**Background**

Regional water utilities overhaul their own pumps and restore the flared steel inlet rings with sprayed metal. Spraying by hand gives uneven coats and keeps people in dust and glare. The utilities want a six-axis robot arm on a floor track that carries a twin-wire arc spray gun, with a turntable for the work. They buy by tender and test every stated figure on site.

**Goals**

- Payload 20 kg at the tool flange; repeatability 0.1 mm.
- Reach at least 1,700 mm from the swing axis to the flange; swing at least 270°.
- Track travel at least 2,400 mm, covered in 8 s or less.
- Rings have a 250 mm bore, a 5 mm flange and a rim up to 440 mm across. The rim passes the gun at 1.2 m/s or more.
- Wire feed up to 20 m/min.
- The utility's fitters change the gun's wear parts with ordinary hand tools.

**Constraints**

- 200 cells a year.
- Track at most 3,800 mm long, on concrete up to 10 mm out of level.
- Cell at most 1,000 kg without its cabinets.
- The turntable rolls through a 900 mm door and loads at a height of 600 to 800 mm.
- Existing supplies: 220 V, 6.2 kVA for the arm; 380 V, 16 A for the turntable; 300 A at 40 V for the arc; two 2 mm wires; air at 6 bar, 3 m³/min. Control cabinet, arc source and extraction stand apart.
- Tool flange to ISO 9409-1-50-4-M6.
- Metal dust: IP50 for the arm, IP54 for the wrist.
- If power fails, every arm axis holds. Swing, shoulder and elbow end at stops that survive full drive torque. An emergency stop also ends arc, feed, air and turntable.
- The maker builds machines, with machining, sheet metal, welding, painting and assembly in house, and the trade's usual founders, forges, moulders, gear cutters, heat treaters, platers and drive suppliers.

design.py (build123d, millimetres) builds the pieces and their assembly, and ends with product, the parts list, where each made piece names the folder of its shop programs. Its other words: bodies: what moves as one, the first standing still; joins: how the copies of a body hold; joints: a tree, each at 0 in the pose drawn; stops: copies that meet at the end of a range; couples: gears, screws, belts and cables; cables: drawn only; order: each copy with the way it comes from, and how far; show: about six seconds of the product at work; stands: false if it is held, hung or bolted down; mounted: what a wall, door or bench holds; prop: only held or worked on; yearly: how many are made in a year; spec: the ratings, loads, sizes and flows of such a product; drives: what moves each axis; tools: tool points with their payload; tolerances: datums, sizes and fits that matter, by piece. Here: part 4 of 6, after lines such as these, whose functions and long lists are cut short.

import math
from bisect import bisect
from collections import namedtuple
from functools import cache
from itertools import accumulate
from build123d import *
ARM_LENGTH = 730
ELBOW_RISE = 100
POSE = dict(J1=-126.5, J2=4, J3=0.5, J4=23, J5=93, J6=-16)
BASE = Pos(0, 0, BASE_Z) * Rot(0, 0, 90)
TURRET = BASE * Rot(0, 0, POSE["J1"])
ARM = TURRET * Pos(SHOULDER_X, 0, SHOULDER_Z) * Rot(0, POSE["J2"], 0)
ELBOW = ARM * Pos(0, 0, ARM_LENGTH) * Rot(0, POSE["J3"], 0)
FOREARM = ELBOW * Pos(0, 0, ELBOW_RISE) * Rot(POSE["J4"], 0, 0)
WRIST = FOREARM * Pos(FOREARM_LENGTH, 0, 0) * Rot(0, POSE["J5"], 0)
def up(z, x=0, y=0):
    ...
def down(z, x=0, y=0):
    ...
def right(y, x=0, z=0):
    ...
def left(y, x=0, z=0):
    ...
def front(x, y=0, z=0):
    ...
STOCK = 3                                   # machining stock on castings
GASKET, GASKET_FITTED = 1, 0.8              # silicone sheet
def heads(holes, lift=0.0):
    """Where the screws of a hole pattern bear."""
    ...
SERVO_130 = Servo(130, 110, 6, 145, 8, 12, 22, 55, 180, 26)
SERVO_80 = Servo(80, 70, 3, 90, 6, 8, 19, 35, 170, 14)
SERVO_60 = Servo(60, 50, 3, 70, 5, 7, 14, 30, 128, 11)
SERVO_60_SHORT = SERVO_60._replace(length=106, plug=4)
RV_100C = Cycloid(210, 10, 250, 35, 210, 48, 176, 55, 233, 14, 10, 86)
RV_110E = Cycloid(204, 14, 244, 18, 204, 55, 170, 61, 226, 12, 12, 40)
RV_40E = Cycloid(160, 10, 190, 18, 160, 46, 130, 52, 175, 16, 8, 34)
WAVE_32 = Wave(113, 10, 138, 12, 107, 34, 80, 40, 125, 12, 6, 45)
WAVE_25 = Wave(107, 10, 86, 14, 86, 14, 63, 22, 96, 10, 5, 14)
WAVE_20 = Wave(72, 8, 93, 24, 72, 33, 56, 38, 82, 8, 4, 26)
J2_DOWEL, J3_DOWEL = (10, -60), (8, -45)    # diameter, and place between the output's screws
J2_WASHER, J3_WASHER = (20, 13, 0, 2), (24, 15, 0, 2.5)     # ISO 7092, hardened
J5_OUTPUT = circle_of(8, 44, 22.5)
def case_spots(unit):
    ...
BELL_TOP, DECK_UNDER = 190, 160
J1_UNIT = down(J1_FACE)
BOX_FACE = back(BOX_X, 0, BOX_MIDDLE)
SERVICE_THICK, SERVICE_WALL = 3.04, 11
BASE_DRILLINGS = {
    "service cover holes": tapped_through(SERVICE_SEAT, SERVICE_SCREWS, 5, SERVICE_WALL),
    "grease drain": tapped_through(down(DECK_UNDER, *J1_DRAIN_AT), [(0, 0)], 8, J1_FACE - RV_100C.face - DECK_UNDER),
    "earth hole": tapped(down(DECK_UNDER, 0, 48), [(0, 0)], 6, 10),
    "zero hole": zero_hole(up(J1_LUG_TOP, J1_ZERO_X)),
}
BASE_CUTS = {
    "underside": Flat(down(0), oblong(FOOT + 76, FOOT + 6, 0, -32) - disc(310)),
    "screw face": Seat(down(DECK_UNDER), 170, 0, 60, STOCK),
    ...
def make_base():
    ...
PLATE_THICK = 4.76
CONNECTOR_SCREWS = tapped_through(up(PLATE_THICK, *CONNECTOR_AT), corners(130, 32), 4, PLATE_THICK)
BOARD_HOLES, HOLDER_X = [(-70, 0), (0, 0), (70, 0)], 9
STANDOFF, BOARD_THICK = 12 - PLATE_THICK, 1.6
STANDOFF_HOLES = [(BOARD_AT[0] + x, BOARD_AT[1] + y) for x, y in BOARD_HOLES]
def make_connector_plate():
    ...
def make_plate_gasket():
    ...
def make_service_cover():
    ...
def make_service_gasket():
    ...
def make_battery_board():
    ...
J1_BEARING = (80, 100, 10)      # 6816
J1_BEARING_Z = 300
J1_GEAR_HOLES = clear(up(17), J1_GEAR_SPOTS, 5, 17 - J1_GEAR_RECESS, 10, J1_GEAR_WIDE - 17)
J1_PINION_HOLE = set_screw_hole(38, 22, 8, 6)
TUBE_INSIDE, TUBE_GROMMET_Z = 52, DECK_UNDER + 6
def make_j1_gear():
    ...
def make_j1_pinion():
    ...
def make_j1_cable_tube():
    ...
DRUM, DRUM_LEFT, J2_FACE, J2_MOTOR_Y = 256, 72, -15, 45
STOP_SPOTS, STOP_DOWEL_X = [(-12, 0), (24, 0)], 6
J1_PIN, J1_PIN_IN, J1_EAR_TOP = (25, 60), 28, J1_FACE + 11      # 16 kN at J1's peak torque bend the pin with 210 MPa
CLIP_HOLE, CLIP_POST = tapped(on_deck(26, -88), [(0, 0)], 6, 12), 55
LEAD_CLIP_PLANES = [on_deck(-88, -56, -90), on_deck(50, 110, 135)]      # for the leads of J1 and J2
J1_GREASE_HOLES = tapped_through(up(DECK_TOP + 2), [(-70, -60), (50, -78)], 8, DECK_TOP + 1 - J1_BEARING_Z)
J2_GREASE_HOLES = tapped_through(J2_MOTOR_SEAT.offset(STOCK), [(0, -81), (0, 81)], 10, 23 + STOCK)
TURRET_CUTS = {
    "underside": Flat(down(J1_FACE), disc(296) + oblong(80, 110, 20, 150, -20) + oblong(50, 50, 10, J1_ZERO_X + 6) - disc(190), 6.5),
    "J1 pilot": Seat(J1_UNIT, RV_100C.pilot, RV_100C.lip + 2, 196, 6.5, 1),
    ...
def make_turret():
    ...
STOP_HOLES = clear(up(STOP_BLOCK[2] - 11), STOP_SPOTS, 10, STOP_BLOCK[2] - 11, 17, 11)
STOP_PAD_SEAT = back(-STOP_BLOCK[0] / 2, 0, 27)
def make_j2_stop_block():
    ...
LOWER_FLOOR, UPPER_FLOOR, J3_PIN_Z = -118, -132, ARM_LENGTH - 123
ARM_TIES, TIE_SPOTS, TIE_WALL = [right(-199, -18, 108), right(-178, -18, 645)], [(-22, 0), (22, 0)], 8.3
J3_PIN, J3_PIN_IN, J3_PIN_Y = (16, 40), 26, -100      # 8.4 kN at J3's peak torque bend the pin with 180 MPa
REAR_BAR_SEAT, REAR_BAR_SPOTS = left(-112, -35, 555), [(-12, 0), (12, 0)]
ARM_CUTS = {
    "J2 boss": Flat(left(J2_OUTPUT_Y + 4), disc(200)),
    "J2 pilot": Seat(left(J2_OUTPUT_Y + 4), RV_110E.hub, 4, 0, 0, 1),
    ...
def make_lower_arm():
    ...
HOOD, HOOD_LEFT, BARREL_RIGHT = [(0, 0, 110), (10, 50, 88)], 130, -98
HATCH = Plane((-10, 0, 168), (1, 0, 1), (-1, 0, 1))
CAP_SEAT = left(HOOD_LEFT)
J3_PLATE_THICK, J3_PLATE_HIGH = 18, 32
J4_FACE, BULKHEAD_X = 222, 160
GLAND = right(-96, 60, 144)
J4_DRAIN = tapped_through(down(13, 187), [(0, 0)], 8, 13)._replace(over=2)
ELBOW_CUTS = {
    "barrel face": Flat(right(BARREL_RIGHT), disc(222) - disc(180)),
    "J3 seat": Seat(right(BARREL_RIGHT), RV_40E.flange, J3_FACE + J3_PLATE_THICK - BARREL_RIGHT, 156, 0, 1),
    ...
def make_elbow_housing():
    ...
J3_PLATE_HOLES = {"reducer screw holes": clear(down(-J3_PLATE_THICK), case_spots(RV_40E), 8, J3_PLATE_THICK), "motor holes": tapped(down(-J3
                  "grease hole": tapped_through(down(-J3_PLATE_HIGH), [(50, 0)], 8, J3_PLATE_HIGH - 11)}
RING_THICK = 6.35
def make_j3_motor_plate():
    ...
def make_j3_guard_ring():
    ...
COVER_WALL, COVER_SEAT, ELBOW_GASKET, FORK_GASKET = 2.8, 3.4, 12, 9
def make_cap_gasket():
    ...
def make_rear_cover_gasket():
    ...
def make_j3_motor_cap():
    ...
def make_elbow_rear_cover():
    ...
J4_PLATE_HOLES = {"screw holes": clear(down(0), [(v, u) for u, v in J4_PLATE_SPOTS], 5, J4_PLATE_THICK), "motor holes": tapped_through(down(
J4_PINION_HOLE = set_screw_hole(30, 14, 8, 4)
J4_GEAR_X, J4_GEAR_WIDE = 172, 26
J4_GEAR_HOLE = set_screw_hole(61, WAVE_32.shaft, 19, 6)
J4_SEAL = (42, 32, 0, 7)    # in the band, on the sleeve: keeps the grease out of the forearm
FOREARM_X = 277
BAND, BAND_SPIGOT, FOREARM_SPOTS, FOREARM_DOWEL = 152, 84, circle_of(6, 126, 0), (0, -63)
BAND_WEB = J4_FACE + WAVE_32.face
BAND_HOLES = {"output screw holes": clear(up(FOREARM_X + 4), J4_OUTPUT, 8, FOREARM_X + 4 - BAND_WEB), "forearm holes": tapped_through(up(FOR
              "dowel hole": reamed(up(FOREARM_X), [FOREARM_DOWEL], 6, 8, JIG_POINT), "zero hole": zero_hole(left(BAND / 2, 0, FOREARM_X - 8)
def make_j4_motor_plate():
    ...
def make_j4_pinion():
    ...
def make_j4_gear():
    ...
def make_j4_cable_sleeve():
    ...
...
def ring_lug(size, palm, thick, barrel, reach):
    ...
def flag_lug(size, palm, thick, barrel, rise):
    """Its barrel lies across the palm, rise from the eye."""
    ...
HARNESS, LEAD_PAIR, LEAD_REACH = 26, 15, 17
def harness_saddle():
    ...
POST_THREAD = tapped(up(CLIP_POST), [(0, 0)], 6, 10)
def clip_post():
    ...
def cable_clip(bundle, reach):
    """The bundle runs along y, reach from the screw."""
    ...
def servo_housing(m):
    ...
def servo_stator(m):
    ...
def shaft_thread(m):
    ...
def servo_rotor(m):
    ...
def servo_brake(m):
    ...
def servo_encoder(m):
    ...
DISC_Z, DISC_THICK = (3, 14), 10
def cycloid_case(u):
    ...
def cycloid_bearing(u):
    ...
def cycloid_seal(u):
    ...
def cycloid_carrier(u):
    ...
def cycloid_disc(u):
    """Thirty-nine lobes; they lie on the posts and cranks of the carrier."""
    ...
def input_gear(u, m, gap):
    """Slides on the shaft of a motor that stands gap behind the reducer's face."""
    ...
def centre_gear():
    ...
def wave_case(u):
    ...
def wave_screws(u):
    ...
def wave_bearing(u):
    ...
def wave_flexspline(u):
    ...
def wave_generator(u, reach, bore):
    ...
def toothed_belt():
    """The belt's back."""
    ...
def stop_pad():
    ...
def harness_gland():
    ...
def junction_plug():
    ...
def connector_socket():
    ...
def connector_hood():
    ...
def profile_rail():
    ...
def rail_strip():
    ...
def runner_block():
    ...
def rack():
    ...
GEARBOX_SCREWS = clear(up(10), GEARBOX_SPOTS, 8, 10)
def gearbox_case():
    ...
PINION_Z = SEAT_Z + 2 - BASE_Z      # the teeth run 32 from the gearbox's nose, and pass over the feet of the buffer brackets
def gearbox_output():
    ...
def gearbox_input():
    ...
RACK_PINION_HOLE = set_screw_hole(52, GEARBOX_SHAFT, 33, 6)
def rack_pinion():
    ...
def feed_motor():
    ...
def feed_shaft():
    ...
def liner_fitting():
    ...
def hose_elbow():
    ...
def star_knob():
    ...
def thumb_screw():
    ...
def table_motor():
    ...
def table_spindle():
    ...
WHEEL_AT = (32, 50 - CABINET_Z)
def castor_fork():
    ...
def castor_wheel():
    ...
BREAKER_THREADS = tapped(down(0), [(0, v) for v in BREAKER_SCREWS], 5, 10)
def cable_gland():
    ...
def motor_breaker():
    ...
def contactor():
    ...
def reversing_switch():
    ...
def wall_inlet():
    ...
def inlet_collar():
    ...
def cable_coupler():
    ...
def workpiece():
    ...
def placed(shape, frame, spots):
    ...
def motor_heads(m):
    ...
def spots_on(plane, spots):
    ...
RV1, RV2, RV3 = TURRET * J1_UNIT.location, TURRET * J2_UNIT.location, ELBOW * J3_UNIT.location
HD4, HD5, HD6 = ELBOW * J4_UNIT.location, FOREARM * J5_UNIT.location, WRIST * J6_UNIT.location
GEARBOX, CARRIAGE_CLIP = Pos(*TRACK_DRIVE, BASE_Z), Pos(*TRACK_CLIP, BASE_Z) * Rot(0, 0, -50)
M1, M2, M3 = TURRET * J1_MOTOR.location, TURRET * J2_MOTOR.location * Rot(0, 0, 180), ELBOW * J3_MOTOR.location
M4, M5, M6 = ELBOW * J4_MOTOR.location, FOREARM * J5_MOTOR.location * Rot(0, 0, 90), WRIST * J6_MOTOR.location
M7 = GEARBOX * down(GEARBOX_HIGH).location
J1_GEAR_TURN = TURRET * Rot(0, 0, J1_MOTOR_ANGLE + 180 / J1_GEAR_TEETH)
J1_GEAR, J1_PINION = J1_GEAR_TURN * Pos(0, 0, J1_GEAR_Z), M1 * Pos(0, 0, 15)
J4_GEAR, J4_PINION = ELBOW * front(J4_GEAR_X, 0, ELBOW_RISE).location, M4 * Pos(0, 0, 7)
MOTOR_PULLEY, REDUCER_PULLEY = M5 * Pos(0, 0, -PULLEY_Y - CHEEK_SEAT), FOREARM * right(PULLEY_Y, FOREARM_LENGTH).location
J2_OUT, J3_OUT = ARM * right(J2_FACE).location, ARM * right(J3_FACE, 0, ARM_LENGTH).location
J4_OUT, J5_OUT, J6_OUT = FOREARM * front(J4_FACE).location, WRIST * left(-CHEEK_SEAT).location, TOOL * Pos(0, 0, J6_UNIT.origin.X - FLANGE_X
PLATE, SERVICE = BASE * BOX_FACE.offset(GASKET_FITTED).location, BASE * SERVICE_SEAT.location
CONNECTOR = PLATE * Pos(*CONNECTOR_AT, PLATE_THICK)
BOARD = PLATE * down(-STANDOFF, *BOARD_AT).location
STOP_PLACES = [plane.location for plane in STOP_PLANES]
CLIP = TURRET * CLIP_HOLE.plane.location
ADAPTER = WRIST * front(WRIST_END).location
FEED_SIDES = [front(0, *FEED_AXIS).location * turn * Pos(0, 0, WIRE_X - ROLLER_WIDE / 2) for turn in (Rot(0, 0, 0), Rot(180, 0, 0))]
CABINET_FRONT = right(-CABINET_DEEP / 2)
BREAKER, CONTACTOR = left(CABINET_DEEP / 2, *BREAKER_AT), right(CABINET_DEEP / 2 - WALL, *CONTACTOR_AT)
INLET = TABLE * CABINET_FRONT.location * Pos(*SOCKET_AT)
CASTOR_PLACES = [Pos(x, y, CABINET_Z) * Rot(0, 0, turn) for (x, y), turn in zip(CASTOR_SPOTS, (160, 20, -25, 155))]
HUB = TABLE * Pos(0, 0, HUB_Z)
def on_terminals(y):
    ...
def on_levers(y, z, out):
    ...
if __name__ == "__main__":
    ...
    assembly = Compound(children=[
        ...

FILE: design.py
        *placed(button_screw(6, 12), Location(), heads(BED_HOLES["tray holes"], TRAY.thickness)),  # Tray screw
        *placed(profile_rail(), Location(), [Pos(0, side * RAIL_Y, SEAT_Z) for side in (-1, 1)]),  # Rail
        *placed(cap_screw(8, 30), Location(), spots_on(up(SEAT_Z + RAIL_HIGH - 12), RAIL_SCREW_SPOTS)),  # Rail screw
        *placed(rail_strip(), Location(), [Pos(0, side * RAIL_Y, SEAT_Z + RAIL_HIGH) for side in (-1, 1)]),  # Rail strip
        Pos(0, RACK_Y, SEAT_Z) * rack(),  # Rack-1
        *placed(cap_screw(6, 30), Location(), spots_on(up(SEAT_Z + RACK_SIDE - 7), RACK_SCREW_SPOTS)),  # Rack screw
        *placed(make_buffer_bracket(), Location(), BRACKET_PLACES),  # Buffer bracket
        *placed(cap_screw(10, 25), Location(), heads(BED_HOLES["bracket holes"], BRACKET[2])),  # Bracket screw
        *placed(buffer(50, BUFFER_HIGH, 10, 12), Location(), [at * BRACKET_BUFFER_HOLE.plane.location for at in BRACKET_PLACES]),  # Track buffer
        *placed(cap_screw(8, 12), Location(), heads(BED_HOLES["earth hole"], 2)),  # Bed earth stud
        *placed(ring_lug(8, 15, 2, 6, 24), Location(), heads(BED_HOLES["earth hole"])),  # Bed earth lug
        *placed(runner_block(), Location(), spots_on(up(SEAT_Z), BLOCK_SPOTS)),  # Runner block
        Pos(0, 0, CARRIAGE_Z) * make_carriage(),  # Carriage-1
        *placed(cap_screw(8, 30), Pos(0, 0, CARRIAGE_Z), heads(CARRIAGE_CUTS["block holes"])),  # Block screw
        GEARBOX * gearbox_case(),  # Track gearbox case-1
        GEARBOX * gearbox_output(),  # Track gearbox output-1
        GEARBOX * gearbox_input(),  # Track gearbox input-1
        *placed(cap_screw(8, 25), GEARBOX, heads(GEARBOX_SCREWS)),  # Gearbox screw
        GEARBOX * Pos(0, 0, PINION_Z) * rack_pinion(),  # Rack pinion-1
        *placed(set_screw(6, 10), GEARBOX * Pos(0, 0, PINION_Z), heads(RACK_PINION_HOLE)),  # Rack pinion set screw
        M7 * servo_housing(SERVO_80),  # Servo 80 housing-1
        M7 * servo_stator(SERVO_80),  # Servo 80 stator-1
        M7 * servo_brake(SERVO_80),  # Servo 80 brake-1
        M7 * servo_encoder(SERVO_80),  # Servo 80 encoder-1
        M7 * servo_rotor(SERVO_80),  # Servo 80 rotor-1
        *placed(cap_screw(6, 20), M7, motor_heads(SERVO_80)),  # Track motor screw
        CARRIAGE_CLIP * cable_clip(LEAD_PAIR, LEAD_REACH),  # Carriage clip-1
        CARRIAGE_CLIP * Pos(0, 0, 2) * button_screw(6, 10),  # Carriage clip screw-1
        BASE * make_base(),  # Base-1
        *placed(cap_screw(16, 50), BASE, heads(BASE_CUTS["foot screw seats"])),  # Base screw
        *placed(dowel(8, 30), Pos(0, 0, CARRIAGE_Z), heads(CARRIAGE_CUTS["dowel holes"], -12)),  # Base dowel
        BASE * Pos(0, 0, DECK_UNDER) * make_j1_cable_tube(),  # J1 cable tube-1
        *placed(cap_screw(12, 40), BASE, heads(BASE_CUTS["reducer screw holes"])),  # J1 output screw
        BASE * Pos(0, 0, TUBE_GROMMET_Z) * cable_grommet(TUBE_INSIDE, J1_LEADS),  # J1 tube grommet-1
        *placed(set_screw(8, 8), BASE, heads(BASE_DRILLINGS["grease drain"])),  # J1 drain plug
        *placed(ring_lug(6, 11, 2, 6, 24), BASE, heads(BASE_DRILLINGS["earth hole"])),  # Base earth lug
        *placed(cap_screw(6, 10), BASE, heads(BASE_DRILLINGS["earth hole"], 2)),  # Base earth stud
        SERVICE * make_service_gasket(),  # Service gasket-1
        SERVICE * Pos(0, 0, GASKET_FITTED) * make_service_cover(),  # Service cover-1
        *placed(button_screw(5, 12), BASE, heads(BASE_DRILLINGS["service cover holes"], GASKET_FITTED + SERVICE_THICK)),  # Service cover screw
        BASE * BOX_FACE.location * make_plate_gasket(),  # Plate gasket-1
        PLATE * make_connector_plate(),  # Connector plate-1
        *placed(button_screw(5, 14), BASE, heads(BASE_CUTS["plate screw holes"], GASKET_FITTED + PLATE_THICK)),  # Plate screw, thread lock
        CONNECTOR * connector_socket(),  # Connector socket-1
        CONNECTOR * connector_hood(),  # Connector hood-1
        *placed(cap_screw(4, 10), PLATE, heads(CONNECTOR_SCREWS, 5)),  # Connector screw
        *placed(plain_ring(4.2, 3, 0, STANDOFF + PLATE_THICK), PLATE, spots_on(down(PLATE_THICK), [(x, -y) for x, y in STANDOFF_HOLES])),  # Board standoff
        BOARD * make_battery_board(),  # Battery board-1
        *placed(cap_screw(3, 8), BOARD, spots_on(up(BOARD_THICK), BOARD_HOLES)),  # Board screw
        TURRET * make_turret(),  # Turret-1
        *placed(set_screw(8, 8), TURRET, heads(J1_GREASE_HOLES, -4)),  # J1 grease plug
        RV1 * cycloid_case(RV_100C),  # J1 reducer case-1
        *placed(cycloid_bearing(RV_100C), RV1, [Pos(0, 0, -9), Pos(0, 0, 26)]),  # J1 main bearing
        RV1 * cycloid_seal(RV_100C),  # J1 output lip seal-1
        BASE * J1_UNIT.location * cycloid_carrier(RV_100C),  # J1 reducer carrier-1
        *placed(cycloid_disc(RV_100C), BASE * J1_UNIT.location, [Pos(0, 0, z) for z in DISC_Z]),  # J1 cycloid disc
        J1_GEAR_TURN * J1_UNIT.location * centre_gear(),  # J1 centre gear-1
        RV1 * Pos(0, 0, 0.5) * o_ring(211),  # J1 case O-ring-1
        *placed(cap_screw(10, 50), TURRET, heads(TURRET_CUTS["J1 screw holes"], RV_100C.thick)),  # J1 case screw
        J1_GEAR * make_j1_gear(),  # J1 gear-1
        *placed(cap_screw(5, 25), J1_GEAR, heads(J1_GEAR_HOLES)),  # J1 gear screw
        TURRET * Pos(0, 0, J1_BEARING_Z) * inner_ring(*J1_BEARING),  # J1 gear bearing inner ring-1
        TURRET * Pos(0, 0, J1_BEARING_Z) * outer_ring(*J1_BEARING),  # J1 gear bearing outer ring-1
        TURRET * Pos(0, 0, J1_BEARING_Z + 12) * plain_ring(80, 60, 0, 8),  # J1 lip seal-1
        M1 * servo_housing(SERVO_130),  # Servo 130 housing-1
        M1 * servo_stator(SERVO_130),  # Servo 130 stator-1
        M1 * servo_brake(SERVO_130),  # Servo 130 brake-1
        M1 * servo_encoder(SERVO_130),  # Servo 130 encoder-1
        M1 * servo_rotor(SERVO_130),  # Servo 130 rotor-1
        M1 * Pos(0, 0, -0.5) * o_ring(112),  # Servo 130 O-ring-1
        *placed(cap_screw(8, 25), M1, motor_heads(SERVO_130)),  # J1 motor screw
        J1_PINION * make_j1_pinion(),  # J1 pinion-1
        *placed(set_screw(6, 8), J1_PINION, heads(J1_PINION_HOLE)),  # J1 pinion set screw
        *placed(dowel(*J1_PIN), TURRET, heads(TURRET_CUTS["stop pin hole"], -J1_PIN_IN)),  # J1 stop pin
        *placed(buffer_sleeve(40, J1_PIN[1] - J1_PIN_IN, J1_PIN[0]), TURRET, heads(TURRET_CUTS["stop pin hole"])),  # J1 buffer
        CLIP * clip_post(),  # Clip post-1
        CLIP * Pos(0, 0, CLIP_POST) * cable_clip(HARNESS, HARNESS),  # Harness clip-1
        *placed(button_screw(6, 10), CLIP, heads(POST_THREAD, 2)),  # Clip screw
        *placed(cable_clip(LEAD_PAIR, LEAD_REACH), TURRET, [plane.location for plane in LEAD_CLIP_PLANES]),  # Lead clip
        *placed(button_screw(6, 10), TURRET, [plane.offset(2).location for plane in LEAD_CLIP_PLANES]),  # Clip screw
        RV2 * cycloid_case(RV_110E),  # J2 reducer case-1
        *placed(cycloid_bearing(RV_110E), RV2, [Pos(0, 0, -9), Pos(0, 0, 26)]),  # J2 main bearing
        RV2 * cycloid_seal(RV_110E),  # J2 output lip seal-1
        J2_OUT * cycloid_carrier(RV_110E),  # J2 reducer carrier-1
        *placed(cycloid_disc(RV_110E), J2_OUT, [Pos(0, 0, z) for z in DISC_Z]),  # J2 cycloid disc
        RV2 * Rot(0, 0, 180) * input_gear(RV_110E, SERVO_130, J2_MOTOR_Y - J2_FACE),  # J2 input gear-1
        RV2 * Pos(0, 0, 0.5) * o_ring(205),  # J2 case O-ring-1
        *placed(cap_screw(12, 35), TURRET, heads(TURRET_CUTS["J2 screw holes"], RV_110E.thick)),  # J2 case screw
        M2 * servo_housing(SERVO_130),  # Servo 130 housing-2
        M2 * servo_stator(SERVO_130),  # Servo 130 stator-2
        M2 * servo_brake(SERVO_130),  # Servo 130 brake-2
        M2 * servo_encoder(SERVO_130),  # Servo 130 encoder-2
        M2 * servo_rotor(SERVO_130),  # Servo 130 rotor-2
        M2 * Pos(0, 0, -0.5) * o_ring(112),  # Servo 130 O-ring-2
        *placed(cap_screw(8, 25), M2, motor_heads(SERVO_130)),  # J2 motor screw
        *placed(cap_screw(8, 25), M2, heads(shaft_thread(SERVO_130), 10)),  # J2 input screw
        *placed(set_screw(10, 10), TURRET, heads(J2_GREASE_HOLES)),  # J2 grease plug
        *placed(make_j2_stop_block(), TURRET, STOP_PLACES),  # J2 stop block
        *placed(cap_screw(10, 50), TURRET, [at * head for at in STOP_PLACES for head in heads(STOP_HOLES)]),  # Stop block screw
        *placed(dowel(12, 30), TURRET, [at * Pos(STOP_DOWEL_X, 0, -15) for at in STOP_PLACES]),  # Stop block dowel
        *placed(stop_pad(), TURRET, [at * STOP_PAD_SEAT.location for at in STOP_PLACES]),  # J2 stop pad
        *placed(cap_screw(6, 20), TURRET, [at * STOP_PAD_SEAT.offset(11).location for at in STOP_PLACES]),  # Stop pad screw
        ARM * make_lower_arm(),  # Lower arm-1
        *placed(set_screw(8, 8), ARM, [right(LOWER_FLOOR).location, right(UPPER_FLOOR - STOCK, 0, ARM_LENGTH).location]),  # Arm grease plug
        *placed(plain_ring(*J2_WASHER), ARM, heads(ARM_CUTS["J2 screw holes"])),  # J2 output washer
        *placed(cap_screw(12, 50), ARM, heads(ARM_CUTS["J2 screw holes"], J2_WASHER[3])),  # J2 output screw
        ARM * ARM_CUTS["J2 dowel slot"].plane.offset(1).location * dowel(J2_DOWEL[0], 2 * J2_DOWEL[0]),  # J2 output dowel-1
        *placed(button_screw(6, 20), ARM, heads(ARM_CUTS["tie holes 1"]) + heads(ARM_CUTS["tie holes 2"])),  # Harness tie screw
        *placed(harness_saddle(), ARM, [plane.offset(-TIE_WALL).location * Rot(180, 0, 0) for plane in ARM_TIES]),  # Harness saddle
        *placed(dowel(*J3_PIN), ARM, heads(ARM_CUTS["stop pin hole"], -J3_PIN_IN)),  # J3 stop pin
        *placed(buffer_sleeve(24, J3_PIN[1] - J3_PIN_IN, J3_PIN[0]), ARM, heads(ARM_CUTS["stop pin hole"])),  # J3 buffer
        *placed(plain_ring(*J3_WASHER), ARM, heads(ARM_CUTS["J3 screw holes"])),  # J3 output washer
        *placed(cap_screw(14, 35), ARM, heads(ARM_CUTS["J3 screw holes"], J3_WASHER[3])),  # J3 output screw
        ARM * ARM_CUTS["J3 dowel slot"].plane.offset(1).location * dowel(J3_DOWEL[0], 2 * J3_DOWEL[0]),  # J3 output dowel-1
        ELBOW * make_elbow_housing(),  # Elbow housing-1
        RV3 * cycloid_case(RV_40E),  # J3 reducer case-1
        *placed(cycloid_bearing(RV_40E), RV3, [Pos(0, 0, -9), Pos(0, 0, 26)]),  # J3 main bearing
        RV3 * cycloid_seal(RV_40E),  # J3 output lip seal-1
        J3_OUT * cycloid_carrier(RV_40E),  # J3 reducer carrier-1
        *placed(cycloid_disc(RV_40E), J3_OUT, [Pos(0, 0, z) for z in DISC_Z]),  # J3 cycloid disc
        RV3 * input_gear(RV_40E, SERVO_80, J3_PLATE_HIGH),  # J3 input gear-1
        RV3 * Pos(0, 0, 0.5) * o_ring(161),  # J3 case O-ring-1
        RV3 * make_j3_motor_plate(),  # J3 motor plate-1
        M3 * servo_housing(SERVO_80),  # Servo 80 housing-2
        M3 * servo_stator(SERVO_80),  # Servo 80 stator-2
        M3 * servo_brake(SERVO_80),  # Servo 80 brake-2
        M3 * servo_encoder(SERVO_80),  # Servo 80 encoder-2
        M3 * servo_rotor(SERVO_80),  # Servo 80 rotor-2
        M3 * Pos(0, 0, -0.5) * o_ring(72),  # J3 motor O-ring-1
        *placed(cap_screw(6, 20), M3, motor_heads(SERVO_80)),  # J3 motor screw
        *placed(cap_screw(6, 20), M3, heads(shaft_thread(SERVO_80), 10)),  # J3 input screw
        *placed(set_screw(8, 8), RV3, heads(J3_PLATE_HOLES["grease hole"])),  # J3 grease plug
        *placed(cap_screw(8, 50), RV3, spots_on(up(RV_40E.thick), case_spots(RV_40E))),  # J3 case screw
        ELBOW * right(BARREL_RIGHT).location * make_j3_guard_ring(),  # J3 guard ring-1
        *placed(button_screw(4, 12), ELBOW, heads(ELBOW_CUTS["ring holes"], RING_THICK)),  # Ring screw
        ELBOW * CAP_SEAT.location * make_cap_gasket(),  # Cap gasket-1
        ELBOW * CAP_SEAT.offset(GASKET_FITTED).location * make_j3_motor_cap(),  # J3 motor cap-1
        *placed(cap_screw(4, 10), ELBOW, heads(ELBOW_CUTS["cap holes"], COVER_SEAT + GASKET_FITTED)),  # Cap screw
        ELBOW * HATCH.location * make_rear_cover_gasket(),  # Rear cover gasket-1
        ELBOW * HATCH.offset(GASKET_FITTED).location * make_elbow_rear_cover(),  # Elbow rear cover-1
        *placed(cap_screw(4, 10), ELBOW, heads(ELBOW_CUTS["hatch holes"], COVER_SEAT + GASKET_FITTED)),  # Rear cover screw
        ELBOW * GLAND.location * harness_gland(),  # Harness gland-1
        *placed(cap_screw(4, 12), ELBOW, heads(ELBOW_CUTS["gland holes"], 5)),  # Gland screw
        M4 * servo_housing(SERVO_60),  # Servo 60 housing-1
        M4 * servo_stator(SERVO_60),  # Servo 60 stator-1
        M4 * servo_brake(SERVO_60),  # Servo 60 brake-1
        M4 * servo_encoder(SERVO_60),  # Servo 60 encoder-1
        M4 * servo_rotor(SERVO_60),  # Servo 60 rotor-1
        M4 * make_j4_motor_plate(),  # J4 motor plate-1
        M4 * Pos(0, 0, -0.5) * o_ring(52),  # J4 motor O-ring-1
        *placed(cap_screw(5, 14), M4, motor_heads(SERVO_60)),  # J4 motor screw
        *placed(cap_screw(5, 16), M4, heads(J4_PLATE_HOLES["screw holes"])),  # J4 plate screw
        J4_PINION * make_j4_pinion(),  # J4 pinion-1
        *placed(set_screw(4, 8), J4_PINION, heads(J4_PINION_HOLE)),  # J4 pinion set screw
        ELBOW * front(BULKHEAD_X, 0, ELBOW_RISE).location * make_j4_cable_sleeve(),  # J4 cable sleeve-1
        HD4 * wave_case(WAVE_32),  # J4 circular spline-1
        HD4 * wave_bearing(WAVE_32),  # J4 crossed roller bearing-1
        J4_OUT * wave_flexspline(WAVE_32),  # J4 flexspline-1
        HD4 * wave_generator(WAVE_32, J4_FACE - J4_GEAR_X, 34),  # J4 wave generator-1
        J4_GEAR * make_j4_gear(),  # J4 gear-1
        *placed(set_screw(6, 8), J4_GEAR, heads(J4_GEAR_HOLE)),  # J4 gear set screw
        *placed(cap_screw(6, 22), HD4, heads(wave_screws(WAVE_32))),  # J4 case screw
        *placed(set_screw(8, 8), ELBOW, heads(ELBOW_CUTS["grease hole"])),  # J4 grease plug
        *placed(set_screw(8, 8), ELBOW, heads(J4_DRAIN, -1)),  # J4 drain plug
        FOREARM * front(0).location * make_j4_band(),  # J4 band-1
        FOREARM * front(BAND_WEB).location * plain_ring(*J4_SEAL),  # J4 lip seal-1
        FOREARM * front(FOREARM_X - 8, *FOREARM_DOWEL).location * dowel(6, 16),  # Forearm dowel-1
        *placed(cap_screw(8, 30), FOREARM * front(0).location, heads(BAND_HOLES["output screw holes"])),  # J4 output screw
        FOREARM * make_forearm_tube(),  # Forearm tube-1
        *placed(cap_screw(8, 25), FOREARM, heads(TUBE_CUTS["flange holes"])),  # Forearm screw
        FOREARM * make_wrist_fork(),  # Wrist fork-1
        *placed(cap_screw(6, 30), FOREARM, heads(TUBE_CUTS["neck holes"], 16)),  # Neck screw
        *placed(dowel(5, 12), FOREARM, heads(TUBE_CUTS["neck dowel hole"], -6)),  # Neck dowel

        FOREARM * front(NECK_X + 5).location * cable_grommet(NECK_SPIGOT, WRIST_LEADS),  # Neck grommet-1
        FOREARM * front(WEB_X - 9).location * ribbed_plug(80, 8),  # Fork end cap-1
        M5 * servo_housing(SERVO_60),  # Servo 60 housing-2
        M5 * servo_stator(SERVO_60),  # Servo 60 stator-2
        M5 * servo_brake(SERVO_60),  # Servo 60 brake-2
        M5 * servo_encoder(SERVO_60),  # Servo 60 encoder-2
        M5 * servo_rotor(SERVO_60),  # Servo 60 rotor-2
        FOREARM * J5_MOTOR.location * make_j5_motor_plate(),  # J5 motor plate-1
        *placed(cap_screw(5, 12), M5, motor_heads(SERVO_60)),  # J5 motor screw
        *placed(cap_screw(4, 12), FOREARM, heads(FORK_CUTS["motor plate holes"], J5_PLATE_THICK)),  # J5 plate screw
        MOTOR_PULLEY * make_motor_pulley(),  # Motor pulley-1
        *placed(set_screw(4, 6), MOTOR_PULLEY, heads(PULLEY_HOLE)),  # Pulley set screw
        MOTOR_PULLEY * Pos(0, 0, PULLEY_HIGH) * make_pulley_flange(),  # Pulley flange-1
        *placed(button_screw(5, 10), M5, heads(shaft_thread(SERVO_60), WASHER_THICK)),  # Pulley flange screw
        HD5 * wave_case(WAVE_25),  # J5 circular spline-1
        HD5 * wave_bearing(WAVE_25),  # J5 crossed roller bearing-1
        J5_OUT * wave_flexspline(WAVE_25),  # J5 flexspline-1
        HD5 * wave_generator(WAVE_25, SERVO_60.reach, 0),  # J5 wave generator-1
        REDUCER_PULLEY * make_reducer_pulley(),  # Reducer pulley-1
        *placed(set_screw(4, 6), REDUCER_PULLEY, heads(PULLEY_HOLE)),  # Pulley set screw
        *placed(cap_screw(5, 20), HD5, heads(wave_screws(WAVE_25))),  # J5 case screw
        FOREARM * right(PULLEY_Y - PULLEY_HUB - 2.2).location * toothed_belt(),  # Toothed belt-1
        *placed(make_cover_gasket(), FOREARM, [right(-CHEEK).location, left(CHEEK).location]),  # Cover gasket
        FOREARM * right(-CHEEK - GASKET_FITTED).location * make_belt_cover(),  # Belt cover-1
        *placed(cap_screw(4, 10), FOREARM, heads(FORK_CUTS["belt cover holes"], COVER_SEAT + GASKET_FITTED)),  # Belt cover screw
        FOREARM * TRUNNION_SEAT.location * make_wrist_trunnion(),  # Wrist trunnion-1
        *placed(cap_screw(4, 12), FOREARM * TRUNNION_SEAT.location, heads(TRUNNION_HOLES)),  # Trunnion screw
        FOREARM * JUNCTION.location * junction_plug(),  # Wrist junction plug-1
        *placed(cap_screw(4, 20), FOREARM, heads(FORK_CUTS["junction holes"], JUNCTION_SIZE[2])),  # Junction screw
        FOREARM * WRIST_CLIP.location * cable_clip(*WRIST_CLIP_SIZE),  # Wrist clip-1
        FOREARM * WRIST_CLIP.offset(2).location * button_screw(6, 10),  # Wrist clip screw-1
        FOREARM * left(CHEEK + GASKET_FITTED).location * make_side_cover(),  # Side cover-1
        *placed(cap_screw(4, 10), FOREARM, heads(FORK_CUTS["side cover holes"], COVER_SEAT + GASKET_FITTED)),  # Side cover screw
        WRIST * left(WRIST_HALF - WRIST_BEARING[2]).location * inner_ring(*WRIST_BEARING),  # Wrist bearing inner ring-1
        WRIST * left(WRIST_HALF - WRIST_BEARING[2]).location * outer_ring(*WRIST_BEARING),  # Wrist bearing outer ring-1
        WRIST * make_wrist_body(),  # Wrist body-1
        *placed(cap_screw(6, 16), WRIST, spots_on(WRIST_CUTS["screw face"].plane, J5_OUTPUT)),  # J5 output screw
        ADAPTER * make_j6_adapter(),  # J6 adapter-1
        *placed(cap_screw(5, 16), ADAPTER, heads(ADAPTER_CUTS["screw holes"])),  # Adapter screw
        M6 * servo_housing(SERVO_60_SHORT),  # Servo 60 short housing-1
        M6 * servo_stator(SERVO_60_SHORT),  # Servo 60 short stator-1
        M6 * servo_brake(SERVO_60_SHORT),  # Servo 60 short brake-1
        M6 * servo_encoder(SERVO_60_SHORT),  # Servo 60 short encoder-1
        M6 * servo_rotor(SERVO_60_SHORT),  # Servo 60 short rotor-1
        M6 * Pos(0, 0, -0.5) * o_ring(52),  # J6 motor O-ring-1
        *placed(cap_screw(5, 16), M6, motor_heads(SERVO_60)),  # J6 motor screw
        HD6 * wave_case(WAVE_20),  # J6 circular spline-1
        HD6 * wave_bearing(WAVE_20),  # J6 crossed roller bearing-1
        J6_OUT * wave_flexspline(WAVE_20),  # J6 flexspline-1
        HD6 * Rot(0, 0, -90) * wave_generator(WAVE_20, 18, 14),  # J6 wave generator-1
        *placed(cap_screw(4, 25), HD6, heads(wave_screws(WAVE_20))),  # J6 case screw
        TOOL * make_tool_flange(),  # Tool flange-1
        *placed(cap_screw(5, 22), TOOL, heads(FLANGE_HOLES["output screw holes"])),  # J6 output screw
        *placed(dowel(6, 12), TOOL, heads(FLANGE_HOLES["pin hole"], -8)),  # Tool dowel
        TOOL * make_spray_shield(),  # Spray shield-1
        *placed(cap_screw(6, 16), TOOL, heads(FLANGE_HOLES["tool holes"], GUN_SHEET)),  # Shield screw, thread lock
        TOOL * HANGER_PLACE * make_gun_hanger(),  # Gun hanger-1
        *placed(button_screw(6, 16), TOOL, spots_on(down(0), [(x, -y) for x, y in SHIELD_SPOTS])),  # Hanger screw, thread lock
        GUN * right(GUN_REAR + GUN_SHEET).location * make_gun_plate(),  # Gun plate-1
        *placed(cap_screw(6, 16), GUN, [right(GUN_REAR, HANGER_X, CLAMP_Z[1]).location]),  # Clamp screw, thread lock
        GUN * right(GUN_REAR, HANGER_X, CLAMP_Z[0]).location * Rot(0, 0, 20) * star_knob(),  # Star knob-1
        GUN * make_gun_body(),  # Gun body-1
        *placed(cap_screw(5, 20), GUN, heads(GUN_BODY_HOLES[0], GUN_SHEET)),  # Gun plate screw
        GUN * make_spray_head(),  # Spray head-1
        *placed(cap_screw(5, 30), GUN, spots_on(up(FOOT_TOP), HEAD_SPOTS)),  # Head screw
        *placed(make_contact_tube(), GUN, [plane.location for plane in TUBE_PLANES]),  # Contact tube
        GUN * Pos(0, 0, NOZZLE_Z) * make_gas_nozzle(),  # Gas nozzle-1
        GUN * make_air_cap(),  # Air cap-1
        *placed(make_contact_block(), GUN, [plane.location * left(0, 0, (TERMINAL_Z - ARC_Z) / plane.z_dir.Z).location for plane in TUBE_PLANES]),  # Contact block
        *placed(set_screw(8, 8), GUN, on_terminals(CONTACT_TUBE / 2 + 8)),  # Tube clamp screw
        GUN * on_terminals(CONTACT_BLOCK_Y[1])[0] * ring_lug(8, CONTACT_BLOCK, LUG_THICK, 12.4, 28),  # Current terminal-1
        GUN * on_terminals(CONTACT_BLOCK_Y[1])[1] * flag_lug(8, CONTACT_BLOCK, LUG_THICK, 12.4, FLAG_RISE),  # Flag terminal-1
        *placed(plain_ring(16, 8.4, 0, 1.6), GUN, on_terminals(CONTACT_BLOCK_Y[1] + LUG_THICK)),  # Terminal washer
        *placed(cap_screw(8, 20), GUN, on_terminals(CONTACT_BLOCK_Y[1] + LUG_THICK + 1.6)),  # Terminal screw
        GUN * HEAD_REAR.location * make_terminal_cover(),  # Terminal cover-1
        *placed(cap_screw(4, 35), GUN * HEAD_REAR.location, heads(TERMINAL_COVER_HOLE)),  # Terminal cover screw
        *placed(hose_elbow(), GUN, heads(HEAD_DRILLINGS["gas hole"])),  # Gas elbow
        GUN * front(CLEAT_X - CLEAT_THICK / 2).location * make_hose_saddle(),  # Hose saddle-1
        GUN * right(CLEAT_Y).location * make_hose_strap(),  # Hose strap-1
        *placed(cap_screw(4, 50), GUN, [left(GUN_REAR + GUN_SHEET, CLEAT_X, z).location for z in CLEAT_SPOTS]),  # Strap screw
        GUN * feed_motor(),  # Wire feed motor-1
        GUN * front(0, *FEED_AXIS).location * feed_shaft(),  # Wire feed shaft-1
        *placed(cap_screw(5, 25), GUN, heads(FEED_MOTOR_SCREWS)),  # Feed motor screw
        *placed(make_feed_roller(), GUN, FEED_SIDES),  # Feed roller
        *placed(make_roller_hub(), GUN, FEED_SIDES),  # Roller hub
        *placed(cap_screw(3, 16), GUN, [at * Pos(*spot) * Rot(180, 0, 0) for at in FEED_SIDES for spot in ROLLER_SPOTS]),  # Feed roller screw
        *placed(set_screw(4, 10), GUN, [at * ROLLER_HUB_HOLES[0].plane.offset(-1).location for at in FEED_SIDES]),  # Roller set screw
        *placed(make_pressure_lever(), GUN, [front(WEB_HALF).location, front(-WEB_HALF - LEVER_THICK).location]),  # Pressure lever
        *placed(plain_ring(*PIVOT_SLEEVE), GUN, on_levers(*LEVER_PIVOT, -LEVER_THICK)),  # Pivot sleeve
        *placed(plain_ring(10, 5.3, 0, 1), GUN, on_levers(*LEVER_PIVOT, PIVOT_SLEEVE[3] - LEVER_THICK)),  # Pivot washer
        *placed(button_screw(5, 25), GUN, on_levers(*LEVER_PIVOT, PIVOT_SLEEVE[3] + 1 - LEVER_THICK)),  # Lever pivot screw
        *placed(plain_ring(10, 5.3, 0, 1), GUN, on_levers(*PRESSURE_AXIS, 0)),  # Roller washer
        *placed(plain_ring(16, 5, 0, 5), GUN, on_levers(*PRESSURE_AXIS, 1)),  # Pressure roller
        *placed(button_screw(5, 16), GUN, on_levers(*PRESSURE_AXIS, 6)),  # Pressure roller screw
        *placed(make_lever_spring(), GUN, heads(GUN_BODY_HOLES[2], 18)),  # Lever spring
        *placed(thumb_screw(), GUN, heads(GUN_BODY_HOLES[2], 18 + SPRING["fitted_length"])),  # Thumb screw
        *placed(liner_fitting(), GUN, heads(GUN_BODY_HOLES[1])),  # Liner fitting
        TOP_BAR_PLACE * make_top_hose_bar(),  # Top hose bar-1
        *placed(make_bar_foot(), Location(), TOP_FOOT_PLACES),  # Bar foot
        *placed(make_bar_pin(), TOP_BAR_PLACE, heads(TOP_BAR_HOLES, -BAR)),  # Bar pin
        *placed(cap_screw(6, 14), Location(), [at * head for at in TOP_FOOT_PLACES for head in heads(BAR_FOOT_HOLES)]),  # Bar screw
        REAR_BAR_PLACE * make_rear_hose_bar(),  # Rear hose bar-1
        ARM * REAR_BAR_SEAT.location * make_rear_bar_bracket(),  # Rear bar bracket-1
        *placed(make_bar_pin(), REAR_BAR_PLACE, heads(REAR_BAR_HOLES, -BAR)),  # Bar pin
        *placed(cap_screw(6, 16), ARM, heads(ARM_CUTS["bar holes"], REAR_BRACKET_THICK)),  # Rear bar screw
        TABLE * CABINET_PLACE * make_cabinet_shell(),  # Cabinet shell-1
        TABLE * BACK_PLACE * make_cabinet_back(),  # Cabinet back-1
        TABLE * Pos(0, 0, TABLE_TOP - TOP_THICK) * make_cabinet_top(),  # Cabinet top-1
        TABLE * Pos(0, 0, CABINET_Z) * make_cabinet_floor(),  # Cabinet floor-1
        *placed(cap_screw(6, 10), TABLE * Pos(0, 0, CABINET_Z), heads(CABINET_EARTH, 2)),  # Cabinet earth stud
        *placed(ring_lug(6, 11, 2, 6, 24), TABLE * Pos(0, 0, CABINET_Z), heads(CABINET_EARTH)),  # Cabinet earth lug
        *placed(make_earthing_tab(), TABLE, [right(TAB_THICK + 8 - CABINET_DEEP / 2, CABINET_WIDE / 2 + 28, 585).location, CABINET_FRONT.location * Pos(18, 606) * Rot(0, 0, 90)]),  # Earthing tab
        TABLE * right(TAB_THICK + 2 - CABINET_DEEP / 2, 33 - CABINET_WIDE / 2, TABLE_TOP + 20).location * make_top_tab(),  # Top tab-1
        TABLE * Pos(*TABLE_BOSS_AT, TABLE_TOP) * make_table_boss(),  # Table boss-1
        *placed(castor_fork(), TABLE, CASTOR_PLACES),  # Castor fork
        *placed(castor_wheel(), TABLE, [at * right(0, *WHEEL_AT).location for at in CASTOR_PLACES]),  # Castor wheel
        *placed(nut(12, 18, 10.8), TABLE, spots_on(up(CABINET_Z + FLOOR_THICK), CASTOR_SPOTS)),  # Castor nut
        TABLE * Pos(0, 0, TABLE_TOP - TOP_THICK) * table_motor(),  # Table gear motor-1
        TABLE * Pos(0, 0, TABLE_TOP - TOP_THICK) * table_spindle(),  # Table spindle-1
        *placed(cap_screw(8, 20), TABLE, spots_on(up(TABLE_TOP), TABLE_MOTOR_SPOTS)),  # Table motor screw
        HUB * make_platter_hub(),  # Platter hub-1
        *placed(set_screw(8, 20), HUB, heads(HUB_HOLES[0])),  # Hub set screw
        HUB * Pos(0, 0, HUB_HIGH) * make_platter(),  # Platter-1
        *placed(cap_screw(8, 25), HUB, heads(HUB_HOLES[1], PLATTER_THICK)),  # Platter screw
        HUB * Pos(0, 0, HUB_HIGH + PLATTER_THICK) * workpiece(),  # Workpiece-1
        *placed(make_work_clamp(), HUB * Pos(0, 0, HUB_HIGH), heads(WORK_CLAMP_HOLES)),  # Work clamp
        *placed(cap_screw(8, 20), HUB * Pos(0, 0, HUB_HIGH), heads(WORK_CLAMP_HOLES, WORK_FLANGE + 6)),  # Work clamp screw
        TABLE * BREAKER.location * motor_breaker(),  # Motor breaker-1
        *placed(cap_screw(5, 12), TABLE * BREAKER.location, heads(BREAKER_THREADS, WALL)),  # Breaker screw
        TABLE * CONTACTOR.location * contactor(),  # Table contactor-1
        *placed(cap_screw(5, 12), TABLE * CONTACTOR.location, heads(BREAKER_THREADS, WALL)),  # Contactor screw
        *placed(cable_gland(), TABLE, [left(WALL - CABINET_DEEP / 2, *SWITCH_AT).location, *(right(CABINET_DEEP / 2 - WALL, BREAKER_AT[0], BREAKER_AT[1] + v).location for v in BREAKER_GLANDS)]),  # Cabinet gland
        TABLE * CABINET_FRONT.location * Pos(*SWITCH_AT) * reversing_switch(),  # Reversing switch-1
        INLET * wall_inlet(),  # Wall inlet-1
        INLET * front(42, 0, 40).location * inlet_collar(),  # Inlet collar-1
        INLET * front(42, 0, 40).location * cable_coupler(),  # Cable coupler-1
        *placed(cap_screw(5, 12), TABLE, spots_on(left(WALL - CABINET_DEEP / 2), [(x, -z) for x, z in FITTING_SPOTS])),  # Fitting screw
    ])


# ---------------------------------------------------------------- the product
RED, BLACK, ORANGE, GREY = "#cf2343 paint", "#25252a paint", "#e8642c paint", "#9a9894 paint"
COVER_BLACK, MOTOR_BLACK, SOOT, SPRAYED = "#202028 plastic", "#2c2b2e paint", "#2b2826 paint", "#b08a76 paint"
IRON, CAST_ALUMINIUM, STEEL, ALUMINIUM, GEAR_STEEL = "ductile iron", "aluminium A356", "mild steel S235", "aluminium 6061-T6", "case-hardening steel 16MnCr5"
SHEET_ALUMINIUM, LAMINATE, BRIGHT = "aluminium 5052-H32", "phenolic laminate", "zinc steel"
SERVO_1800_W = "AC servo motor 1.8 kW, 11.5 N m at 1500 rpm, 3000 rpm at most, 220 V, with 24 V brake 19 N m and absolute encoder"
SERVO_1000_W = "AC servo motor 1 kW, 3.18 N m at 3000 rpm, 5000 rpm at most, 220 V, with 24 V brake 4 N m and absolute encoder"
SERVO_400_W = "AC servo motor 400 W, 1.27 N m at 3000 rpm, 5000 rpm at most, 220 V, with 24 V brake 1.5 N m and absolute encoder"
SERVO_200_W = "AC servo motor 200 W, 0.64 N m at 3000 rpm, 5000 rpm at most, 220 V, with 24 V brake 1.5 N m and absolute encoder"
TRACK_GEARBOX = "planetary gearbox size 100, 20:1, 300 N m at most, with taper roller output bearings for 6.6 kN radial"
X, Y, Z = Vector(1, 0, 0), Vector(0, 1, 0), Vector(0, 0, 1)
WORLD = Location()


def each(piece, last, first=1):
    return [f"{piece}-{k}" for k in range(first, last + 1)]


def point(frame, *xyz):
    return [round(v, 3) for v in (frame * Pos(*xyz)).position]


def way(frame, direction):
    return [round(v, 6) for v in (frame * Pos(direction)).position - frame.position]


def hinge(name, on, moves, frame, axis=Z, limits=None):
    """limits count from the robot's zero pose."""
    return {"name": name, "type": "hinge", "on": on, "moves": moves, "at": point(frame, 0, 0, 0), "axis": way(frame, axis), **({"range": [v - POSE[name] for v in limits]} if limits else {})}


def put(copies, frame=WORLD, side=Z, travel=300):
    return {"put": [copies] if isinstance(copies, str) else copies, "from": way(frame, side), "travel": travel}


def first(copies):
    return {"put": [copies] if isinstance(copies, str) else copies}


def group(name, *steps):
    return {"group": name, "steps": list(steps)}


def servo(size, k):
    return [f"{size} {part}-{k}" for part in ("housing", "stator", "brake", "encoder", "rotor")]


def cycloid(axis, gear):
    return [f"{axis} reducer case-1", *each(f"{axis} main bearing", 2), f"{axis} output lip seal-1", f"{axis} reducer carrier-1", *each(f"{axis} cycloid disc", 2), f"{axis} {gear}-1"]


def wave(axis):
    return [f"{axis} {part}-1" for part in ("circular spline", "crossed roller bearing", "flexspline", "wave generator")]


def rings(bearing):
    return [f"{bearing} inner ring-1", f"{bearing} outer ring-1"]


def drive(joint, size, k, rated, peak, speed):
    return {"joint": joint, "by": [f"{size} stator-{k}", f"{size} rotor-{k}"], "rated": rated, "peak": peak, "speed": speed, "brake": True}


def geared(follows, leader, ratio, a, b, **words):
    return {"follows": follows, "drive": leader, "ratio": ratio, "between": [a, b], **words}


def fits(cuts, *names):
    return {"features": [{"at": point(cuts[name].plane.location, 0, 0, -cuts[name].depth / 2), "d": cuts[name].d, "size": "H7"} for name in names]}


ORDER = [
    group("bed", first("Track bed-1"), put("Bed end plate-1", side=-X), put("Bed end plate-2", side=X),
          put(each("Foot plate", 5), side=-Y), put(each("Foot plate", 10, 6), side=Y), put(each("Foot gusset", 10), side=-Y), put(each("Foot gusset", 20, 11), side=Y),
          *(put(copy) for copy in [*each("Near rail seat", 3), *each("Far rail seat", 3)]), put(each("Levelling screw", 10)), put(each("Levelling nut", 10))),
    first(each("Floor pad", 10)), put("@bed"), put(each("Hold-down screw", 10)),
    put(each("Cable tray", 2)), put(each("Tray screw", 10), side=-Y),
    put("Bed earth lug-1", side=-Y), put("Bed earth stud-1", side=-Y),
    put("Rack-1"), put(each("Rack screw", 24)),
    put(each("Rail", 2)), put(each("Rail screw", 84)), put(each("Rail strip", 2)), put(["Runner block-1", "Runner block-4"], side=-X, travel=1100), put(each("Runner block", 3, 2), side=-X, travel=800),
    put("Carriage-1"), put(each("Block screw", 16)), put(each("Base dowel", 2)),
    put(each("Buffer bracket", 2)), put(each("Bracket screw", 4)), put("Track buffer-1", side=X, travel=100), put("Track buffer-2", side=-X, travel=100),
    group("track drive", first([f"Track gearbox {part}-1" for part in ("case", "output", "input")]), put("Rack pinion-1", side=-Z), put("Rack pinion set screw-1", side=Y)),
    put("@track drive"), put(each("Gearbox screw", 4)), put(servo("Servo 80", 1)), put(each("Track motor screw", 4)), put("Carriage clip-1"), put("Carriage clip screw-1"),

    group("J1 reducer", first(cycloid("J1", "centre gear")), put("J1 gear-1"), put(each("J1 gear screw", 6)), put(rings("J1 gear bearing")), put("J1 case O-ring-1")),
    group("J1 motor", first(servo("Servo 130", 1)), put("Servo 130 O-ring-1", M1), put("J1 pinion-1", M1), put("J1 pinion set screw-1", M1, Y)),
    group("foot", first("Base-1"), put("J1 cable tube-1"), put("J1 drain plug-1", side=-Z)),
    group("shoulder", first("Turret-1"), put(each("J1 grease plug", 2)), put("J1 lip seal-1", side=-Z), put("@J1 reducer", side=-Z), put(each("J1 case screw", 14), side=-Z), put("J1 stop pin-1", side=-Z),
          put("J1 buffer-1", side=-Z), put("Clip post-1", CLIP, travel=60), put(["Harness clip-1", *each("Lead clip", 2)], travel=40),
          *(put(copy, TURRET, plane.z_dir, 40) for copy, plane in zip(each("Clip screw", 3), [CLIP_HOLE.plane, *LEAD_CLIP_PLANES])),
          put("@foot", side=-Z), put(each("J1 output screw", 9), side=-Z), put("J1 tube grommet-1", side=-Z), put("Base earth lug-1", side=-Z), put("Base earth stud-1", side=-Z)),
    put("@shoulder", travel=500), put(each("Base screw", 4), travel=60),
    put("@J1 motor", travel=400), put(each("J1 motor screw", 4)),
    group("connector plate", first("Connector plate-1"), put(each("Board standoff", 3), PLATE), put("Battery board-1", PLATE, -Z), put(each("Board screw", 3), PLATE, -Z),
          put("Connector socket-1", PLATE), put(each("Connector screw", 4), PLATE)),
    put("Plate gasket-1", PLATE), put("@connector plate", PLATE), put(each("Plate screw, thread lock", 4), PLATE), put("Connector hood-1", PLATE),
    put("Service gasket-1", SERVICE, travel=60), put("Service cover-1", SERVICE, travel=60), put(each("Service cover screw", 4), SERVICE, travel=60),

    group("J2 reducer", first(cycloid("J2", "input gear")), put("J2 case O-ring-1", RV2, -Z)),
    put("@J2 reducer", RV2), put(each("J2 case screw", 12), RV2), put(each("J2 grease plug", 2), RV2, -Z),
    group("J2 motor", first(servo("Servo 130", 2)), put("Servo 130 O-ring-2", M2)),
    put("@J2 motor", RV2, -Z), put(each("J2 motor screw", 4), RV2, -Z), put("J2 input screw-1", RV2),
    put(each("Stop block dowel", 2), RV2),
    *(step for k, at in enumerate(STOP_PLACES, 1) for step in (
        group(f"J2 stop {k}", first(f"J2 stop block-{k}"), put(f"J2 stop pad-{k}", TURRET * at, -X), put(f"Stop pad screw-{k}", TURRET * at, -X)), put(f"@J2 stop {k}", RV2))),
    put(each("Stop block screw", 4), RV2),
    group("lower arm", first("Lower arm-1"), put("J3 stop pin-1", ARM, Y), put("J3 buffer-1", ARM, Y), put(each("Arm grease plug", 2), ARM, -Y),
          *({"put": [copy], "path": [way(ARM, 3 * Y), way(ARM, along * Z), way(ARM, -150 * Y)]} for copy, along in zip(each("Harness saddle", 2), (-70, 50))), put(each("Harness tie screw", 4), ARM, -Y)),
    put("J2 output dowel-1", RV2), put("@lower arm", RV2), put(each("J2 output washer", 12), RV2), put(each("J2 output screw", 12), RV2),

    group("J3 drive", first("J3 motor plate-1"), put("J3 grease plug-1", RV3, -Z), put("J3 motor O-ring-1", RV3, -Z), put(servo("Servo 80", 2), RV3, -Z), put(each("J3 motor screw", 4), RV3, -Z),
          put("J3 case O-ring-1", RV3), put(cycloid("J3", "input gear"), RV3), put("J3 input screw-1", RV3)),
    group("J4 motor", first(servo("Servo 60", 1)), put("J4 motor O-ring-1", M4), put("J4 motor plate-1", M4), put(each("J4 motor screw", 4), M4, -Z), put("J4 pinion-1", M4), put("J4 pinion set screw-1", M4, Y)),
    group("J4 reducer", first(wave("J4")), put("J4 gear-1", HD4, -Z), put("J4 gear set screw-1", HD4, Y)),
    group("elbow", first("Elbow housing-1"), put("@J3 drive", RV3, travel=400), put(each("J3 case screw", 16), RV3), put("J3 guard ring-1", RV3), put(each("Ring screw", 6), RV3),
          put("J4 cable sleeve-1", HD4), put("@J4 reducer", HD4), put(each("J4 case screw", 12), HD4), put("J4 grease plug-1", HD4), put("J4 drain plug-1", ELBOW, -Z),
          put("@J4 motor", HD4, -Z, 400), put(each("J4 plate screw", 4), HD4, -Z, 400),
          group("J4 band", first("J4 band-1"), put("J4 lip seal-1", HD4, -Z), put("Forearm dowel-1", HD4)), put("@J4 band", HD4), put(each("J4 output screw", 8), HD4),
          put("Harness gland-1", RV3), put(each("Gland screw", 4), RV3), put("J3 output dowel-1", RV3)),
    put("@elbow", RV3, -Z), put(each("J3 output washer", 6), RV3), put(each("J3 output screw", 6), RV3),

    group("wrist body", first("Wrist body-1"), put(rings("Wrist bearing"), WRIST, Y)),
    group("J5 reducer", first(wave("J5")), put("Reducer pulley-1", REDUCER_PULLEY), put("Pulley set screw-2", REDUCER_PULLEY, Y)),
    group("J5 motor", first(servo("Servo 60", 2)), put("J5 motor plate-1", M5), put(each("J5 motor screw", 4), M5, -Z), put("Motor pulley-1", M5), put("Pulley set screw-1", M5, Y)),
    group("J6 drive", first("J6 adapter-1"), put("J6 motor O-ring-1", HD6, -Z), put(servo("Servo 60 short", 1), HD6, -Z), put(each("J6 motor screw", 4), HD6, -Z),
          put(wave("J6"), HD6), put(each("J6 case screw", 8), HD6), put("Tool flange-1", HD6), put(each("J6 output screw", 6), HD6), put("Tool dowel-1", HD6)),
    group("fork", first("Wrist fork-1"), put("Neck grommet-1", FOREARM, -X)),
    put("Forearm tube-1", FOREARM, X), put(each("Forearm screw", 6), FOREARM, X, 600), put("Neck dowel-1", FOREARM, X),
    put("@fork", FOREARM, X), put(each("Neck screw", 6), FOREARM, X, 600), put("Fork end cap-1", FOREARM, X),
    put("@wrist body", FOREARM, X), put("@J5 reducer", FOREARM, -Y), put(each("J5 case screw", 10), FOREARM, -Y), put(each("J5 output screw", 8), FOREARM, Y),
    put("Wrist trunnion-1", FOREARM, Y), put(each("Trunnion screw", 4), FOREARM, Y),
    put("@J5 motor", FOREARM, -Y), put("Toothed belt-1", FOREARM, -Y), put(each("J5 plate screw", 4), FOREARM, -Y), put("Pulley flange-1", FOREARM, -Y), put("Pulley flange screw-1", FOREARM, -Y),
    put("@J6 drive", HD6), put(each("Adapter screw", 4), HD6), put("Wrist junction plug-1", FOREARM, Y), put(each("Junction screw", 2), FOREARM, Y),
    put("Wrist clip-1", FOREARM, Y), put("Wrist clip screw-1", FOREARM, Y), put("Cover gasket-1", FOREARM, -Y), put("Cover gasket-2", FOREARM, Y),
    put("Belt cover-1", FOREARM, -Y), put(each("Belt cover screw", 5), FOREARM, -Y), put("Side cover-1", FOREARM, Y), put(each("Side cover screw", 5), FOREARM, Y),
    put("Cap gasket-1", ELBOW, Y), put("J3 motor cap-1", ELBOW, Y), put(each("Cap screw", 4), ELBOW, Y),
    put("Rear cover gasket-1", ELBOW, HATCH.z_dir), put("Elbow rear cover-1", ELBOW, HATCH.z_dir), put(each("Rear cover screw", 4), ELBOW, HATCH.z_dir),

    group("top bar", first("Top hose bar-1"), put(each("Bar foot", 2), ELBOW, -Z), put(each("Bar pin", 2), ELBOW)),
    put("@top bar", ELBOW), put(each("Bar screw", 4), ELBOW),
    group("rear bar", first("Rear hose bar-1"), put("Rear bar bracket-1", ARM, Y), put("Bar pin-3", ARM)),
    put("@rear bar", ARM, -X), put(each("Rear bar screw", 2), ARM, Y, 100),

    group("shield", first("Spray shield-1"), put("Gun hanger-1", TOOL), put(each("Hanger screw, thread lock", 2), TOOL, -Z)),
    put("@shield", TOOL, travel=150), put(each("Shield screw, thread lock", 4), TOOL, travel=100),
    group("gun", first("Spray head-1"), put(each("Contact block", 2), GUN, Y), *(put(f"Contact tube-{k}", GUN, plane.z_dir) for k, plane in enumerate(TUBE_PLANES, 1)), put(each("Tube clamp screw", 2), GUN, Y),
          put("Gun body-1", GUN), put(each("Head screw", 2), GUN, travel=40), put(["Wire feed motor-1", "Wire feed shaft-1"], GUN, Y), put(each("Feed motor screw", 2), GUN, -Z),
          put("Gas elbow-1", GUN, Y), put(["Current terminal-1", "Flag terminal-1"], GUN, Y), put(each("Terminal washer", 2), GUN, Y), put(each("Terminal screw", 2), GUN, Y),
          put("Terminal cover-1", GUN, Y), put("Terminal cover screw-1", GUN, Y), group("air cap", first("Air cap-1"), put("Gas nozzle-1", GUN)), put("@air cap", GUN, -Z),
          *(step for k, side in enumerate((X, -X), 1) for step in (
              *(put(f"{piece}-{k}", GUN, side) for piece in ("Pressure lever", "Pivot sleeve", "Pivot washer", "Lever pivot screw", "Roller washer", "Pressure roller", "Pressure roller screw")),
              group(f"feed roller {k}", first(f"Roller hub-{k}"), put(f"Feed roller-{k}", GUN, -side), put(each("Feed roller screw", 3 * k, 3 * k - 2), GUN, -side)), put(f"@feed roller {k}", GUN, side),
              put(f"Roller set screw-{k}", GUN * FEED_SIDES[k - 1], Y, 20))),
          put(each("Lever spring", 2), GUN, -Y), put(each("Thumb screw", 2), GUN, -Y), put(each("Liner fitting", 2), GUN), put("Gun plate-1", GUN, Y), put(each("Gun plate screw", 2), GUN, Y),
          put("Hose saddle-1", GUN, -X), put("Hose strap-1", GUN, -X), put(each("Strap screw", 2), GUN, Y)),
    put("@gun", GUN, -Y), put(["Clamp screw, thread lock-1", "Star knob-1"], GUN, -Y),
